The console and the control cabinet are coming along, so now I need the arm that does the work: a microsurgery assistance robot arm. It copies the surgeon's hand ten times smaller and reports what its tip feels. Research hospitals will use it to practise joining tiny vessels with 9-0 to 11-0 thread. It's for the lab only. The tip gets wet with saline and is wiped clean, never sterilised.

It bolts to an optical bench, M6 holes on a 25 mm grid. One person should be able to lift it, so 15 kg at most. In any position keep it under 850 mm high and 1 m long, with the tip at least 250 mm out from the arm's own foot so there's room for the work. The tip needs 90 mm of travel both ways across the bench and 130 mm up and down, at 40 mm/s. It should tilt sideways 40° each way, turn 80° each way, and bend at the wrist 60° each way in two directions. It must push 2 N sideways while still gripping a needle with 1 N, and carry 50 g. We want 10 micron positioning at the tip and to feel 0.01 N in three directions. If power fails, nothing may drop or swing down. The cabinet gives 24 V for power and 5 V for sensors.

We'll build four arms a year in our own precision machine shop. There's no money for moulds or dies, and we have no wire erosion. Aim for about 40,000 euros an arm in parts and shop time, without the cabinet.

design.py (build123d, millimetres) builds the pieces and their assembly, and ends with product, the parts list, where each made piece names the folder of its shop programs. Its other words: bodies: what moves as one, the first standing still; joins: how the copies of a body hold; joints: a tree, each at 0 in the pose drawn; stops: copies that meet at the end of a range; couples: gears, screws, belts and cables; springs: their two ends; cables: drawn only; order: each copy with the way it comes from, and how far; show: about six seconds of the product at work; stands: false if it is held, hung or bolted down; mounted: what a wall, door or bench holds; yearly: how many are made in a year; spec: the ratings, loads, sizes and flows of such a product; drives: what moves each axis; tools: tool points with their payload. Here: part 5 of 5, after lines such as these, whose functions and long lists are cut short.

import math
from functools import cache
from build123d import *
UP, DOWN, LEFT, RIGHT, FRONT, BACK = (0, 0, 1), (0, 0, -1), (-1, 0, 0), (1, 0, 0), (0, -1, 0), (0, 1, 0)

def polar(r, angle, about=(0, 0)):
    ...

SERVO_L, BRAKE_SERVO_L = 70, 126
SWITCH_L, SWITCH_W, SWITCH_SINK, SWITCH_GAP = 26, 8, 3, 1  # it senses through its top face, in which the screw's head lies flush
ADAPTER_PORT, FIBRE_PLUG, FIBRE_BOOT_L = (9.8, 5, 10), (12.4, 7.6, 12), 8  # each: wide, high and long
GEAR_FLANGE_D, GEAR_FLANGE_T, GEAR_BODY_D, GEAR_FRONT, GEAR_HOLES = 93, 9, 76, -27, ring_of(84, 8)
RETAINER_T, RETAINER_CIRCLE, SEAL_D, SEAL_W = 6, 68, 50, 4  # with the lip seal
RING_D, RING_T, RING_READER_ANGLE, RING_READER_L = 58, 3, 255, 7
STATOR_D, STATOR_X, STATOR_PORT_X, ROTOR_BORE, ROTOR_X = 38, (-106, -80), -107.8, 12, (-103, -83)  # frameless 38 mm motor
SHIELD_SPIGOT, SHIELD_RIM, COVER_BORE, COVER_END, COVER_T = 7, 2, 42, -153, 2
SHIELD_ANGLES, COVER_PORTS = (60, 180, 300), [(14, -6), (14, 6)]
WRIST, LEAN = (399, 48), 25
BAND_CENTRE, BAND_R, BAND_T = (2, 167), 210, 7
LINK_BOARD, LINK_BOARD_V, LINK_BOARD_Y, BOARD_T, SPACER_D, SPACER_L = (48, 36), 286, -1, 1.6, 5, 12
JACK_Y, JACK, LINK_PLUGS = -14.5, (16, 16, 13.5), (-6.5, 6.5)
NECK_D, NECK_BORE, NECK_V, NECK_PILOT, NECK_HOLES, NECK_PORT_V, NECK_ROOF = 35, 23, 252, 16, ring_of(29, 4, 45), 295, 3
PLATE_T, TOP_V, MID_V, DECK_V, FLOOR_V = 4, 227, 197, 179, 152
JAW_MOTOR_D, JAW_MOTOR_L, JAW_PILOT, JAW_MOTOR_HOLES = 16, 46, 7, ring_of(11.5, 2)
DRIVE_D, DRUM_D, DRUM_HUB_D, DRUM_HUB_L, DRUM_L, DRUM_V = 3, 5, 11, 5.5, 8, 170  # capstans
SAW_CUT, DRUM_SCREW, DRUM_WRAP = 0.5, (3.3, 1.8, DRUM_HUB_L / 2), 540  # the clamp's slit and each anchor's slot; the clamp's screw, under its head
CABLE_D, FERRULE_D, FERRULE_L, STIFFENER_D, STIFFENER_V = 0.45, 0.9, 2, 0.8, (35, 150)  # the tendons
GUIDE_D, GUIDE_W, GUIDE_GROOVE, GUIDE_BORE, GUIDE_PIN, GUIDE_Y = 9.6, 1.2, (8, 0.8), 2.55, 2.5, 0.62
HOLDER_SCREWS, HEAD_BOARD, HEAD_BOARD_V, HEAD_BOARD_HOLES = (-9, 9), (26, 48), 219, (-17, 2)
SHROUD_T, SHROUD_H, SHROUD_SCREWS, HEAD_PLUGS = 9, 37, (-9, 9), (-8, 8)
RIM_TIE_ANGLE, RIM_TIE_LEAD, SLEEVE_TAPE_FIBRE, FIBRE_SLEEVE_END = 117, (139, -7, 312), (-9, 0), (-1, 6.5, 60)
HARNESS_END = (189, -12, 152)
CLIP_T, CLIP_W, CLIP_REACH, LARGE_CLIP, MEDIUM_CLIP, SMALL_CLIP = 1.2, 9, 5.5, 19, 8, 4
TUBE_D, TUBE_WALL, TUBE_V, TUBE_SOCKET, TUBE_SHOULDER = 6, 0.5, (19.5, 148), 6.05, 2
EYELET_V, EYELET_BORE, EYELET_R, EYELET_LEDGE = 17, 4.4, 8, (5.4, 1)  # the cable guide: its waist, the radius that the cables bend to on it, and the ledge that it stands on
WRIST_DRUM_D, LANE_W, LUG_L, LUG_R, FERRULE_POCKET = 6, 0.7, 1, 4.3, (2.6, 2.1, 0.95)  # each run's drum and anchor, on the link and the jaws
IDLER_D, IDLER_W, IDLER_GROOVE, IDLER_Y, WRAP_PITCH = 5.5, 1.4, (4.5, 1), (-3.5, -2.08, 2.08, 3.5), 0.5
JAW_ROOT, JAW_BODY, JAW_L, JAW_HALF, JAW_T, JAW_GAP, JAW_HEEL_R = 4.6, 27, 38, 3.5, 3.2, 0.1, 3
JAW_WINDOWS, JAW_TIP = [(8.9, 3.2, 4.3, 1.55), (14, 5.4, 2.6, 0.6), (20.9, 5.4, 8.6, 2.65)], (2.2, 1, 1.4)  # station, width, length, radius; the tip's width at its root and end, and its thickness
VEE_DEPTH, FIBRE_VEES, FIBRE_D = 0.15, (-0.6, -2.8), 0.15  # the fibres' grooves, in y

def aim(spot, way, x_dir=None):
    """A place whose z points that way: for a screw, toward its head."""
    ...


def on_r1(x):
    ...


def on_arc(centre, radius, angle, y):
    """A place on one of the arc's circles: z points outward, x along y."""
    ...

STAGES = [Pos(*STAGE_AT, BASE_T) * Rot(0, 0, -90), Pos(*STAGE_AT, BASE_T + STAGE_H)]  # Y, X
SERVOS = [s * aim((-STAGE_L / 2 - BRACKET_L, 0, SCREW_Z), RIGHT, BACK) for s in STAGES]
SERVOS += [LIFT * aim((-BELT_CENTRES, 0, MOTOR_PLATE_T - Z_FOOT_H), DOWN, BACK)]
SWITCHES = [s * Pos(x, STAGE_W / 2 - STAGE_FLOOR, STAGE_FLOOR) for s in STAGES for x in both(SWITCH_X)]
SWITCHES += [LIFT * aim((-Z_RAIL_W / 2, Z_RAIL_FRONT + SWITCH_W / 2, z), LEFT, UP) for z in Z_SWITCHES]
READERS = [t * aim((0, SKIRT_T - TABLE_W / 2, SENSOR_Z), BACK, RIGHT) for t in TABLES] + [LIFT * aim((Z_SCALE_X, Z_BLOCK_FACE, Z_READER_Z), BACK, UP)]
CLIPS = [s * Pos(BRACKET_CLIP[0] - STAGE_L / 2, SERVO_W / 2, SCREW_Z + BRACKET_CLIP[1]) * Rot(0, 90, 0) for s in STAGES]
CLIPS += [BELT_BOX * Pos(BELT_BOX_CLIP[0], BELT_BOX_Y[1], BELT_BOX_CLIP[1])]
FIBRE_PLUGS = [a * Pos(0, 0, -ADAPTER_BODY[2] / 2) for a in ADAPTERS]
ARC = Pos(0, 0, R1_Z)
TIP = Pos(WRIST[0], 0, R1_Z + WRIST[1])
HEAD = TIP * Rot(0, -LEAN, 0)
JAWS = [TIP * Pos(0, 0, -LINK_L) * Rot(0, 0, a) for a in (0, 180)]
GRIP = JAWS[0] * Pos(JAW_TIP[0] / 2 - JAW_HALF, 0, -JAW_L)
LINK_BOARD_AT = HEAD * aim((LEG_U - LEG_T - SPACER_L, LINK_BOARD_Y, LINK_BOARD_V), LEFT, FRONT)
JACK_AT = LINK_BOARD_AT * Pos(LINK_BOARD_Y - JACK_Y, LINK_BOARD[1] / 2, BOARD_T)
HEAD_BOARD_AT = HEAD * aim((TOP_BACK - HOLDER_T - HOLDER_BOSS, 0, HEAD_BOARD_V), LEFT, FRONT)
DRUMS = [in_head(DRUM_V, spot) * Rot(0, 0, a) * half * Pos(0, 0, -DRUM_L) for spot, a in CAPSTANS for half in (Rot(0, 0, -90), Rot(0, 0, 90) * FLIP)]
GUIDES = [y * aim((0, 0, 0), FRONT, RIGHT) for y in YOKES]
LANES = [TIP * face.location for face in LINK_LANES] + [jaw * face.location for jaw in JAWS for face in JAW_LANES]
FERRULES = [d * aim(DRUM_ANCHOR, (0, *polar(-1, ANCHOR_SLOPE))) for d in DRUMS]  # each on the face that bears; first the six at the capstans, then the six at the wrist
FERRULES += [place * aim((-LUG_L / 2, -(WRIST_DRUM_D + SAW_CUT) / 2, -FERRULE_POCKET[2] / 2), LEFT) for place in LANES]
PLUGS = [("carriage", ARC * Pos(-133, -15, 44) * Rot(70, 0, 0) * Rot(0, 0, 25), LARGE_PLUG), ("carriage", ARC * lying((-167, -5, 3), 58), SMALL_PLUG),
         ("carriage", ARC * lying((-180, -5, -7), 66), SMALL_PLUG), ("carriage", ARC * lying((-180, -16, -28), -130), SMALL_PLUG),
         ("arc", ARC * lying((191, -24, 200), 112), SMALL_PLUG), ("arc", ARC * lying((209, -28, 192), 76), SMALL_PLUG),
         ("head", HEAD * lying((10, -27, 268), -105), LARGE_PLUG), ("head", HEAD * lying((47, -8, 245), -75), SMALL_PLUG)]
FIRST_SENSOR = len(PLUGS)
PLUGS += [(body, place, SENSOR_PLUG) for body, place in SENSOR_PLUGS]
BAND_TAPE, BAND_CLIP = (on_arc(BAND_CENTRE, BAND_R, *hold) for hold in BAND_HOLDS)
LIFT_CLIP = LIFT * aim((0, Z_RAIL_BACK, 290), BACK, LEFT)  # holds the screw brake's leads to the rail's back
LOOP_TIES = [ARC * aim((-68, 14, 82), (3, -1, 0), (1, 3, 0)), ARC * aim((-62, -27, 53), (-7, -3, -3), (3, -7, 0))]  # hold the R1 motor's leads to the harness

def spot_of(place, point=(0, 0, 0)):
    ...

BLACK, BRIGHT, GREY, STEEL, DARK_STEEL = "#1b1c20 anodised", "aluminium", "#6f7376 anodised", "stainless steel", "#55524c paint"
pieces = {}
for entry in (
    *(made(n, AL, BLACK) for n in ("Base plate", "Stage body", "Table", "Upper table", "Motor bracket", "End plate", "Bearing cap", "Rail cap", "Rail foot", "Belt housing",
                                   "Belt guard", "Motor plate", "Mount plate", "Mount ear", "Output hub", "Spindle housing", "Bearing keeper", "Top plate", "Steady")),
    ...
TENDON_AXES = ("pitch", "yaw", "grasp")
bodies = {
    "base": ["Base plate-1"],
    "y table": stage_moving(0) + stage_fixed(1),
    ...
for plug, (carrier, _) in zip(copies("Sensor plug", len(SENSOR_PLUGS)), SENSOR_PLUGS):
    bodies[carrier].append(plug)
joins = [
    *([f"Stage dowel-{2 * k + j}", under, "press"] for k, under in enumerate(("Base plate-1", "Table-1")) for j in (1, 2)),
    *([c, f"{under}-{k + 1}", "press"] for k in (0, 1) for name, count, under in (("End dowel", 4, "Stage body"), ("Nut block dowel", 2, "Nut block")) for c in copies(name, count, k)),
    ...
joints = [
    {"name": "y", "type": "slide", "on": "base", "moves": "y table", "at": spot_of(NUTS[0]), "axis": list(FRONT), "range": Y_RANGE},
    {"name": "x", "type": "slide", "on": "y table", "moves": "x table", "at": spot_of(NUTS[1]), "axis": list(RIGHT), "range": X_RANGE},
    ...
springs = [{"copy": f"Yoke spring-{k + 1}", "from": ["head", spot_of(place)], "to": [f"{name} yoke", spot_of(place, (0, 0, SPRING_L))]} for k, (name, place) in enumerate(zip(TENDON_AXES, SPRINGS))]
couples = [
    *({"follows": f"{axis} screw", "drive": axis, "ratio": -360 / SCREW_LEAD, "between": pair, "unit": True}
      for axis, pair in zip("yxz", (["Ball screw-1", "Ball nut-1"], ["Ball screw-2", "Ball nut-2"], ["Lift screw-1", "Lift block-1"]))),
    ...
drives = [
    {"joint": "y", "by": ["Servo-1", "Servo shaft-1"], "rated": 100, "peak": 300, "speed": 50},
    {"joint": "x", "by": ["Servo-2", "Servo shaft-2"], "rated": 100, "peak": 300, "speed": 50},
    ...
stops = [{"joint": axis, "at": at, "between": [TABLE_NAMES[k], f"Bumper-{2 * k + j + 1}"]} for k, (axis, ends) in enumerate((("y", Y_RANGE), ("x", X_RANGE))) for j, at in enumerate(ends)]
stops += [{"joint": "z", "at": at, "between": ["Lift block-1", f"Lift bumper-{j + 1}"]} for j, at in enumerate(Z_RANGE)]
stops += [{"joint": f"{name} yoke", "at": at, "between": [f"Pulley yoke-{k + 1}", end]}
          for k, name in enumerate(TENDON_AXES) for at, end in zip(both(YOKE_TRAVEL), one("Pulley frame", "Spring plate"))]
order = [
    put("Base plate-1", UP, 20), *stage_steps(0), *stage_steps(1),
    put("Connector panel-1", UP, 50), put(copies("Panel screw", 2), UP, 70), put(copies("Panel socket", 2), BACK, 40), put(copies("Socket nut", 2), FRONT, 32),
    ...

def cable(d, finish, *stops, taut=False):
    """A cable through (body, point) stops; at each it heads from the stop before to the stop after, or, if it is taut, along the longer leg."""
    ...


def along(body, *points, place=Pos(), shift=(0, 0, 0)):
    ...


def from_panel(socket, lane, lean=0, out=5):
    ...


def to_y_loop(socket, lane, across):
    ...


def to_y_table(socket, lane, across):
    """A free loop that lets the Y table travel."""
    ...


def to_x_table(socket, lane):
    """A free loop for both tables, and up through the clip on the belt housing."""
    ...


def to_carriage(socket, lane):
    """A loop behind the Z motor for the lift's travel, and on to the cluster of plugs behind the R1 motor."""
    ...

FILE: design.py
def to_arch(body, lane, shift):
    """Up the Z motor's left side; the arch above gives the slack."""
    return [*to_x_table(SIGNAL, lane), *along("x table", (-212, 100, 162), (-210, 66, 182), (-209, 56, 220), shift=shift), *along(body, (-200, 44, 268), shift=shift)]


def sensor_lead(k, d, finish, loom, tail):
    """The loom's lead up to a sensor's plug, and the sensor's own from there on."""
    before, after = plug_ends(FIRST_SENSOR + k)
    return cable(d, finish, *loom, *before), cable(d, finish, *after, *tail)


def switch_lead(k, end, loom):
    """Through the clip on a stage's motor bracket and a plug, to the outer end of one of its limit switches."""
    body, n = ("base", "y table")[k], 2 * k + (end > 0)
    to_plug, to_switch = ([(-131, 35, 12)], []) if end < 0 else ([(-128, 44, 14), (-104, 51, 7), (-80, 51, 5)], [(94, 55, 6), (103, 48, 8)])
    clip = along(body, *((-SMALL_CLIP / 2 - CLIP_REACH + end, SMALL_CLIP / 2 + CLIP_T, z * CLIP_W) for z in (-1, -0.5, 0.5, 1)), place=CLIPS[k])
    return sensor_lead(n, 2, BLACK_LEAD, [*loom, *clip, *along(body, *to_plug, place=STAGES[k])],
                       [*along(body, *to_switch, place=STAGES[k]), *along(body, *((end * (SWITCH_L / 2 + out), 0, SWITCH_W / 2) for out in (6, 0)), place=SWITCHES[n])])


def through_window(y):
    return along("arc", (-100, y, 232), (-90, y, 243), (-79, y, 257), (-66, y - 2, 280), place=HEAD)


def plug_ends(k, spread=0):
    """The stops just outside and on each end of a wire plug."""
    body, place, (length, _, _) = PLUGS[k]
    return [along(body, *((side * (length / 2 + out), spread, 0) for out in outs), place=place) for side, outs in ((-1, (5, 0)), (1, (0, 5)))]


def wrapped(body, place, root, angles, heights):
    """The stops of a tendon round a drum of that diameter, about z, from one angle and height to another."""
    count = math.ceil(abs(angles[1] - angles[0]) / 30)
    between = lambda ends, k: ends[0] + (ends[1] - ends[0]) * k / count
    return along(body, *((*polar((root + CABLE_D) / 2, between(angles, k)), between(heights, k)) for k in range(count + 1)), place=place)


def drive_run(k, drum, side):
    """One tendon of 19 x 37 tungsten cable (290 N to break), from ferrule to ferrule, with the steel tube that is crimped over its straight stretch: off its capstan,
    over a guide pulley, straight down the shaft to the eyelet, and round the wrist link, or once round an outer (drum 0) or inner idler and on to a jaw.

    A jaw's two runs pass the pitch pin on opposite sides, so that pitch leaves their sum unchanged; so do the two runs that shut
    the jaws, so that grip asks nothing of the pitch drive."""
    n, capstan, yoke, driven = 2 * k + drum, f"{TENDON_AXES[k]} capstan", f"{TENDON_AXES[k]} yoke", ("wrist", "first jaw", "second jaw")[k]
    face, tangent = DRUM_HUB_L + WRAP_PITCH / 2, side * LEAN + 3
    head_end = along(capstan, (0, 0, FERRULE_L), (0, 0, 0), (0, 0, -1.7 * FERRULE_L), place=FERRULES[n])
    head_end += wrapped(capstan, DRUMS[n], DRUM_D, (120, 180 - DRUM_WRAP), (face, face + WRAP_PITCH * DRUM_WRAP / 360))
    head_end += wrapped(yoke, GUIDES[k], GUIDE_GROOVE[0], (90, 180), [(1 - 2 * drum) * GUIDE_Y] * 2)
    idler = TIP * aim((0, side * IDLER_Y[-1 - drum], 0), (0, -side, 0), (side, 0, 0))
    wrist_end = wrapped("wrist", idler, IDLER_GROOVE[0], (tangent, -360), (WRAP_PITCH / 2, -WRAP_PITCH / 2)) if k else []
    wrist_end += wrapped(driven, LANES[n], WRIST_DRUM_D, (0 if k else tangent, -90), [-LANE_W / 2] * 2) + along(driven, (0, 0, 0), (0, 0, FERRULE_L), place=FERRULES[6 + n])
    top, entry = (Vector(spot_of(HEAD.inverse(), point)) for _, point in (head_end[-1], wrist_end[0]))
    waist = (EYELET_V + TUBE_V[0]) / 2
    pull = top / (top.Z - waist) + entry / (waist - entry.Z)  # it lies on the eyelet where its two legs draw it
    foot = Vector(*polar((EYELET_BORE - CABLE_D) / 2, math.degrees(math.atan2(pull.Y, pull.X))), waist)
    straight = [tuple(foot + (top - foot) * ((v - foot.Z) / (top.Z - foot.Z))) for v in STIFFENER_V]
    bend = along("head", tuple(foot), tuple(foot + (entry - foot) * 0.1), place=HEAD)
    return cable(CABLE_D, STEEL, *head_end, *bend, *wrist_end, taut=True), cable(STIFFENER_D, STEEL, *along("head", *straight, place=HEAD))


def fibre_sleeve_end(side):
    u, y, v = FIBRE_SLEEVE_END
    return along("head", (u, side * y, v), place=HEAD)


def sleeved_fibre(side, plug):
    """One jaw's four fibres, from the middle of the shaft to their plug, with the white protectors of their two splices and a yellow marker."""
    y = 1.7 * side
    on_band = lambda *spots: [stop for angle, across in spots for stop in along("arc", (y / 3, 0, 1.4), place=on_arc(BAND_CENTRE, BAND_R, angle, across))]
    by_r1 = lambda *points: along("carriage", *points, place=ARC, shift=(0, y / 3, 0))
    splices, marker = [on_band((-30, 16), (-36, 11)), by_r1((-158, 0, -92), (-184, 0, -87), (-202, 0, -73))], by_r1((-210, 0, -48), (-209, 0, -39))
    stops = [*fibre_sleeve_end(side), *along("head", (-4, 1.7 * y, 74), (-8, y / 3, 90), (*SLEEVE_TAPE_FIBRE, 98), (*SLEEVE_TAPE_FIBRE, 108), place=HEAD),
             *along("arc", (333, -6, 160), (308, -6, 172), (284, -4, 173), (256, 0, 165), (229, 5, 146), (212, 8, 126), place=ARC, shift=(0, y / 3, 0)),
             *along("arc", (y / 3, 6, 0.6), (y / 3, -6, 0.6), place=BAND_TAPE), *along("arc", (y / 3, 2, 0.6), (y / 3, -2, 0.6), place=BAND_CLIP),
             *splices[0], *on_band((-48, 2), (-60, -8), (-70, -20)), *by_r1((48, -45, -49), (20, -52, -52.5), (-48, -55, -56), (-95, -44, -80)),
             *splices[1], *marker, *by_r1((-197, 6, -24), (-184, 16, -50)),
             *along("x table", (-188, 20, 200), (-197, 22, 160), (-232, 40, 128), (-268, 96, 116), shift=(0, y / 3, 0)), *along("base", (-280, 140, 98), (-256, 166, 72), shift=(0, y, 0)),
             *along("base", *((x, 0, -FIBRE_PLUG[2] - FIBRE_BOOT_L - out) for x, out in ((-14, 21), (-3, 11), (0, 0))), place=plug)]
    fibre = cable(1, FIBRE, *stops)
    covers = [(2.4, WHITE_LEAD, splices[0]), (2.4, WHITE_LEAD, splices[1]), (3, YELLOW_LEAD, marker)]
    return [fibre, *({"d": d, "finish": finish, "through": [fibre["through"][stops.index(stop)] for stop in stretch]} for d, finish, stretch in covers)]


def bare_fibre(k, side, y):
    """From the end of its sleeve, in a free bow about 88 long, past the wrist into a jaw's groove. The bow's 8 of slack keep it over 15 radius at all ends of pitch and yaw.

    It is bonded at the first window, for temperature, and along the thin bar on its side; it passes a slit loose."""
    (z, _, length, _), jaw, out = JAW_WINDOWS[1 if side < 0 else 2], ("first jaw", "second jaw")[k], 2 * k - 1
    x = -out * side
    return cable(FIBRE_D, FIBRE, *fibre_sleeve_end(out), *along("head", (2 + 1.5 * x, out * (15 - y / 2), 40), (3 + 3.5 * x, out * (17 - y), 19), place=HEAD),
                 *along("wrist", (5.4 * x, out * (9.5 - y), 0), place=TIP),
                 *along(jaw, (side * (JAW_HALF + 0.9), y - 1.4, -3), *((side * JAW_HALF, y, -end) for end in (JAW_WINDOWS[0][0], z + length / 2)), place=JAWS[k]))


POWER, SIGNAL = 0, 1  # the sockets: 26 of 30 contacts of 5 A, and 48 contacts
BLACK_LEAD, BLUE_LEAD, RED_LEAD, WHITE_LEAD, GREY_LEAD = "black rubber", "#1d3258 plastic", "#9c1f26 plastic", "white plastic", "#8b9092 plastic"
BROWN_LEAD, ORANGE_LEAD, YELLOW_LEAD, FIBRE = "#4a2a20 plastic", "#b5532a plastic", "#a3a04a plastic", "#d6d096 plastic"
# Supply, all from the cabinet, where each rail has its fuse. The two-channel stop button and the controller's watchdog drop a safety relay; two of its contacts
# in series cut the motor rail, and two more the brake rail, so that all three spring brakes close whatever the controller does:
#   24 V, 15 A, motors: a current-controlled driver each, set to the rated and peak output under "drives": Y and X (0.7 A, 2 A for a second), Z (1 A, 3 A),
#     R1 (3 A, 9 A; all four on 0.34 mm2 cores), R2 (0.5 A), pitch (0.25 A, 0.35 A) and the two jaws (0.18 A, 0.25 A)
#   24 V, 1 A, brakes, behind the safety relay: the two Z brakes together (in the Z motor's cable) and the R1 brake, on an output each
#     The controller also cuts the Z brakes' output when the Z scale and the Z motor's encoder disagree
#   24 V, 0.5 A, sensors: six limit switches, each on its own input and with its own plug
#   5 V, 2 A, encoders: three servos, three scales, the R1 motor and ring, each on its own input and with its own plug; R2 and the head's four, chained through the head board and the link board
#     At power-up each jaw is run gently on to its stop, which gives its encoder's zero
#   light: each jaw's four grating fibres in one sleeve, through a four-fibre MPO plug and adapter; each of the eight has a channel of the interrogator to itself
cables = [
    *(cable(d, BLACK_LEAD, *from_panel(socket, 3), *along("base", (-198, 182, 44 + 4 * d), (-150, 186, 42 + 4 * d), (-105, 196, 50)),
            *along("base", (48, 0, z + 8), (34, 0, z), (28, 0, z), place=SERVOS[0])) for socket, d, z in ((POWER, 4, -22), (SIGNAL, 3.5, 10 - SERVO_L))),
    *(cable(d, BLACK_LEAD, *to_y_table(socket, 4 + 2 * socket, across), *along("y table", (58, -10, z - 8), (36, 0, z), (28, 0, z), place=SERVOS[1]))
      for socket, d, z, across in ((POWER, 4, -22, (2, 0)), (SIGNAL, 3.5, 10 - SERVO_L, (-1.6, 1.4)))),
    *(cable(d, BLACK_LEAD, *to_x_table(socket, lane), *along("x table", (50, -12, z + 14), (52, -2, z + 2), (36, 0, z), (28, 0, z), place=SERVOS[2]))
      for socket, lane, d, z in ((POWER, 1, 4.5, -22), (SIGNAL, 3, 3.5, 10 - BRAKE_SERVO_L))),
    # the limit switches and the read heads
    *(lead for end in (-1, 1) for lead in switch_lead(0, end, [
        *from_panel(SIGNAL, 10 + end), *along("base", (-187, 182, 22), (-180.5, 194, 15), (-180.5, 217, 14), (-171, 229, 6), (-140, 232, 6), (-126, 222, 14), shift=(0, 0, end))])),
    *(lead for end, across in ((-1, (0.3, -2.9)), (1, (0.8, 2.9))) for lead in switch_lead(1, end, [
        *to_y_table(SIGNAL, 9 + end, across), *along("y table", (-352, 96, 58), (-332, 68, 70), shift=(0, 0, end))])),
    *sensor_lead(4, 2, GREY_LEAD, [*to_x_table(SIGNAL, 12), *along("x table", (-186, 115, 144))],
                 [*along("x table", (-130, 107, 143), (-123, 92, 162)), *along("x table", (-19, 0, 4), (-13, 0, 4), place=SWITCHES[4])]),
    *sensor_lead(5, 4, BLUE_LEAD, to_x_table(SIGNAL, 6),
                 [*along("x table", (-218, 108, 191), (-213, 76, 208), (-209, 62, 230), (-202, 52, 268)), *along("x table", (-192, 52, 8), (-174, 64, 54), (-152, 76, 86), (-133, 78, 102), place=ARC),
                  *along("x table", (20, 0, 4), (13, 0, 4), place=SWITCHES[5])]),
    *sensor_lead(6, 2.5, GREY_LEAD, [*to_y_loop(SIGNAL, 7, (-2, -1.7)), *along("base", (-292, 138, 16), (-298, 90, 18), (-286, 40, 22)), *along("y table", (-262, 20, 28), (-236, 28, 34))],
                 along("y table", (-54, 0, -17), (-59, 0, -7), (-54, 0, 3), (-42, 0, 6), (-15, 0, 6), place=READERS[0])),
    *sensor_lead(7, 2.5, GREY_LEAD, [*to_x_table(SIGNAL, 7), *along("x table", (-215, 106, 146), (-216, 84, 128), (-218, 44, 114), (-234, 12, 106), (-243, -2, 94))],
                 along("x table", (-22, 0, 6), (-15, 0, 6), place=READERS[1])),
    *sensor_lead(8, 4.5, BLUE_LEAD, [*to_arch("carriage", 8, (-1, 2, 0)), *along("carriage", (-190, 34, 8), (-172, 52, 50), (-146, 62, 84), (-124, 66, 94), (-114.3, 67, 75), place=ARC)],
                 along("carriage", (15, 0, 6), place=READERS[2])),
    # the lift screw's brake: from the Z motor's plug through the upright's slot, and up its channel
    *(cable(1, YELLOW_LEAD, *along("x table", (-178.5, 109, 174), (-177, 115, 174.5), (-166, 123, 177), (-140, 127, 182), (-119, 127, 187), (-103, 122, 200), (-94, 115, 235), (-90, 111.5, 290),
                                   (-89, 108.5, 350), (-89, 99.5, 425), shift=(k, 0, -k)),
            *along("x table", (-0.63 * k, -2, 0.6), (-0.63 * k, 2, 0.6), place=LIFT_CLIP),
            *along("x table", (-89, 99.5, 474), (-89, 104, 488), (-89, 105.5, 500), (-89, 102.5, 510), (-89, 97, 512), shift=(k, 0, -k))) for k in (-0.9, 0.9)),
    # R1: motor, brake and the two encoders, each with its plug
    cable(4, BLACK_LEAD, *to_carriage(POWER, 4), *along("carriage", (-180, 14, -6), (-166, -6, 26), place=ARC), *plug_ends(0)[0]),
    *(cable(1.5, finish, *plug_ends(0, 3 * k)[1], *along("carriage", (-99, -2, 64), place=ARC, shift=(0, 2 * k, 1.8 * k)), *along("carriage", (1.4 * k, -3.3, 0), place=LOOP_TIES[0]),
            *along("carriage", (-42, 2, 80), (-28, -5, 69), (-37, -15, 57), place=ARC, shift=(1.5 * k, 2 * k, 1.8 * k)), *along("carriage", (1.4 * k, 3.3, 0), place=LOOP_TIES[1]),
            *along("carriage", (-100, -24, 44), (-110, -6, 37), place=ARC, shift=(1.5 * k, 2 * k, 1.8 * k)),
            *along("carriage", (STATOR_PORT_X, 0.6 * k, 27), (STATOR_PORT_X, 0.6 * k, 18), (STATOR_X[0], 0.6 * k, 15), place=ARC)) for k, finish in zip((-1, 0, 1), (RED_LEAD, WHITE_LEAD, BLACK_LEAD))),
    cable(3, BLACK_LEAD, *to_carriage(POWER, 2), *along("carriage", (-186, 14, -30), place=ARC), *plug_ends(1)[0]),
    *(cable(1.5, YELLOW_LEAD, *plug_ends(1, k)[1], *along("carriage", (-157, -2 + k, 25), (-151, -4 + k, 34), (-159, -10 + k, 34), (-165, -10 + k, 22), place=ARC),
            *along("carriage", (COVER_PORTS[1][0], COVER_PORTS[1][1] + k, -5), (COVER_PORTS[1][0], COVER_PORTS[1][1] + k, 3), (14, 6 + k, 12), place=on_r1(COVER_END))) for k in (-0.8, 0.8)),
    cable(3.5, BLACK_LEAD, *to_carriage(SIGNAL, 5), *along("carriage", (-192, 14, -36), place=ARC), *plug_ends(2)[0]),
    cable(3, RED_LEAD, *plug_ends(2)[1], *along("carriage", (-170, 4, 18), place=ARC), *along("carriage", (*COVER_PORTS[0], -5), (*COVER_PORTS[0], 3), (9, -4, 5), place=on_r1(COVER_END))),
    *sensor_lead(9, 3.5, BLACK_LEAD, [*to_arch("carriage", 9, (0, -4, 0)), *along("carriage", (-186, 32, 4), (-168, 44, 48), (-140, 46, 84), (-110, 40, 96), (-60, 34, 90), (-30, 40, 73), place=ARC)],
                 [*along("carriage", (-18, 44, 16), (-17, 39, 8), place=ARC), *along("carriage", (*polar(34.5, RING_READER_ANGLE + 15), RING_READER_L / 2), place=on_r1(GEAR_FRONT + RETAINER_T))]),
    # the harness to the head; R2's motor lead and the encoders' link enter its sleeve at the tray
    cable(7, BLACK_LEAD, *to_carriage(POWER, 0), *along("carriage", (-184, 28, 11), (-164, 40, 58), (-125, 36, 80), place=ARC), *along("carriage", (0, 1, 0), place=LOOP_TIES[0]),
          *along("carriage", (-47, 5, 81), (-38, -8, 70), (-46, -20, 59), place=ARC), *along("carriage", (0, -1, 0), place=LOOP_TIES[1]),
          *along("carriage", (-82, -36, 43), (-110, -38, 18), (-124, -40, -15), (-117, -46, -40), (-91, -52, -57), (-48, -52, -59), (-12, -52, -57), (28, -52, -56), place=ARC),
          *along("arc", (83, -38, -56), (116, -20, -49), (145, -5, -25), (159, 14, 10), (161, 25, 43), (164, 20, 66), (177, 2, 108), HARNESS_END, place=ARC)),
    cable(3.5, BLACK_LEAD, *plug_ends(3)[1], *along("carriage", (-175, -22, -60), (-138, -40, -76), (-91, -50, -74), (-48, -53, -65), (-12, -52, -60), (0, -52, -57), place=ARC)),
    cable(3.5, BLACK_LEAD, *to_carriage(POWER, 10), *along("carriage", (-178, 14, -30), (-166, -6, -12), place=ARC), *plug_ends(3)[0]),
    cable(3, GREY_LEAD, *to_carriage(SIGNAL, 11), *along("carriage", (-178, 4, -30), (-160, -18, -32), (-126, -52, -42), (-85, -54, -50), (-48, -53, -52), (-12, -52, -54), (0, -52, -57), place=ARC)),
    cable(3.2, GREY_LEAD, *along("arc", HARNESS_END, (190, -14, 172), (179, -16, 197), (154, -16, 222), (133, -14, 251), (127, -12, 280), (131, -9, 301), RIM_TIE_LEAD, (153, -11, 310), place=ARC),
          *along("arc", (0, 22, 6.55), (0, 17, 6.55), place=JACK_AT)),
    *(cable(2.5, finish, *along("arc", HARNESS_END, (194, -18 - 4 * k, 168), place=ARC), *plug_ends(4 + k)[0]) for k, finish in enumerate((BLUE_LEAD, BLACK_LEAD))),
    cable(2.5, BROWN_LEAD, *plug_ends(4)[1], *along("arc", (196, -16, 228), place=ARC), *through_window(1), *along("arc", (-50, -2, 297), (-32, 0, 298), (-20, 0, NECK_PORT_V), (-10, 0, NECK_PORT_V), place=HEAD)),
    cable(2.5, BLACK_LEAD, *along("arc", (LINK_PLUGS[1], -LINK_BOARD[1] / 2, BOARD_T + 2), (LINK_PLUGS[1], -LINK_BOARD[1] / 2 - 8, BOARD_T + 2), (3, -LINK_BOARD[1] / 2 - 18, -3), place=LINK_BOARD_AT),
          *along("arc", (-86, 4, 250), (-77, 4, 260), (-64, 1, 281), (-45, -4, 292), (-26, -8, 293), (-19, -12, 283), place=HEAD),
          *along("head", (-28, -8, 272), (-37, -2, 260), place=HEAD), *along("head", (0, HEAD_BOARD[1] / 2 + 6, BOARD_T + 1.5), (0, HEAD_BOARD[1] / 2, BOARD_T + 1.5), place=HEAD_BOARD_AT)),
    cable(2, BLACK_LEAD, *along("arc", (LINK_PLUGS[0], -LINK_BOARD[1] / 2, BOARD_T + 2), (LINK_PLUGS[0], -LINK_BOARD[1] / 2 - 8, BOARD_T + 2), (-5, -LINK_BOARD[1] / 2 - 18, -3), place=LINK_BOARD_AT),
          *along("arc", (-86, 7, 252), (-76, 6, 263), (-65, 2, 283), (-48, 2, 295), (-30, 1, 295), (-20, 1.5, NECK_PORT_V - 1), (-10, 1.5, NECK_PORT_V - 1), place=HEAD)),
    # the head's motors: a pair of leads each, and an encoder lead to the head board
    *(cable(1.2, finish, *plug_ends(5, spread)[1], *through_window(-4 + spread), *along("arc", (-48, -10, 299), (-28, -12, 301), (-18, -16, 290), place=HEAD, shift=(0, spread, spread)), *way)
      for spread, finish, way in (
          *((s, f, [*along("head", (-8, -23, 284), (8 + s, -25, 287), place=HEAD), *plug_ends(6, s)[0]]) for s, f in ((-2, RED_LEAD), (-1.2, BROWN_LEAD))),
          *((s, f, [*along("head", (-24, -4, 278), (-16, 18, 275), (12, 22 + s, 276), (29, 6, 268), (38, -4 + s, 262), place=HEAD), *plug_ends(7, s)[0]]) for s, f in ((-0.4, BROWN_LEAD), (0.4, RED_LEAD))),
          *((s, f, along("head", (-26, -6, 274), (-22, 16, 262), (-8 + s, 28, 256), (s - 2, 30, MID_V + PLATE_T + JAW_MOTOR_L), place=HEAD)) for s, f in ((1.2, ORANGE_LEAD), (2, BLACK_LEAD))))),
    *(cable(1.5, RED_LEAD, *plug_ends(6, s)[1], *along("head", (6 + s, -38, 249), (4 + s, -42, 236), (-2 + s, -41, 216), (-11 + s, -37, 206), (-17 + s, -32, 216), (-14 + s, -30, 238), (-10, -30 + s, 243), (-8, -30 + s, 243), place=HEAD))
      for s in (-1, 1)),
    *(cable(1.3, RED_LEAD, *plug_ends(7, s)[1], *along("head", (49, -5 + s, 215), (48, -5 + s, 192), (46 + s, -9, 186), (44, -9 + s, 196), (43, -8 + s, 206), place=HEAD)) for s in (-1, 1)),
    *(cable(1.3, finish, *along("head", *way, place=HEAD), *along("head", (side * (HEAD_BOARD[0] / 2 + 5), y, BOARD_T + 1.5), (side * HEAD_BOARD[0] / 2, y, BOARD_T + 1.5), place=HEAD_BOARD_AT))
      for finish, side, y, way in (
          (ORANGE_LEAD, 1, HEAD_PLUGS[1], [(0, -30, MID_V + PLATE_T + JAW_MOTOR_L), (-4, -30, 255), (-14, -28, 256), (-22, -27, 240), (-32, -24, 229)]),
          (BROWN_LEAD, -1, HEAD_PLUGS[1], [(2, 32, MID_V + PLATE_T + JAW_MOTOR_L), (-4, 31, 253), (-14, 29, 252), (-22, 27, 240), (-32, 24, 229)]),
          (RED_LEAD, 1, HEAD_PLUGS[0], [(42.5, 0, 236), (47, -3, 233), (44, -11, 226), (30, -22, 225), (14, -36, 225), (0, -41, 226), (-14, -32, 222), (-24, -26, 206), (-33, -23, 207)]),
          (RED_LEAD, -1, HEAD_PLUGS[0], [(41.5, 0, 147), (44.5, 0, 150), (44.5, 0, 156), (49.5, 0, 161), (52, 0, 168), (50, 3, 190), (45, 10, 215), (30, 22, 223), (14, 36, 223), (0, 41, 223), (-14, 32, 220), (-24, 26, 208), (-33, 23, 207)]))),
    *(part for side, plug in zip((-1, 1), FIBRE_PLUGS) for part in sleeved_fibre(side, plug)),
    *(bare_fibre(k, side, y) for k in (0, 1) for side in (-1, 1) for y in FIBRE_VEES),
    # the tendons, two to each capstan
    *(part for k, side in enumerate((1, 1, -1)) for drum in (0, 1) for part in drive_run(k, drum, side * (1 - 2 * drum))),
]

product = {
    "name": "Microsurgery follower arm",
    "yearly": 4,
    "pieces": pieces, "bodies": bodies, "joins": joins, "joints": joints, "couples": couples, "drives": drives, "stops": stops, "springs": springs, "order": order, "cables": cables,
    "tools": [{"on": "Front jaw-1", "at": spot_of(GRIP), "payload_kg": 0.05}],
    "stands": False, "mounted": ["Base plate-1"],
    "show": [
        {"move": {"z": 40, "x": -40, "y": 30, "grasp": 30}, "seconds": 1.2},
        {"move": {"z": -10, "x": 10, "y": -15, "r1": 25, "pitch": -20, "yaw": 25}, "seconds": 1.4},
        {"move": {"grasp": 0}, "seconds": 0.4},
        {"move": {"r2": 70, "r1": -25, "pitch": 25, "yaw": -35}, "seconds": 1.6},
        {"move": {"z": 30, "r2": -50, "y": 20}, "seconds": 1.1},
        {"move": {"x": 0, "y": 0, "z": 0, "r1": 0, "r2": 0, "pitch": 0, "yaw": 0}, "seconds": 1.1},
    ],
    "spec": {"grams": 11000, "volts": 24, "loads": [{"on": "Front jaw-1", "newtons": 2, "way": list(way), "at": spot_of(GRIP)} for way in (FRONT, RIGHT)]},
}
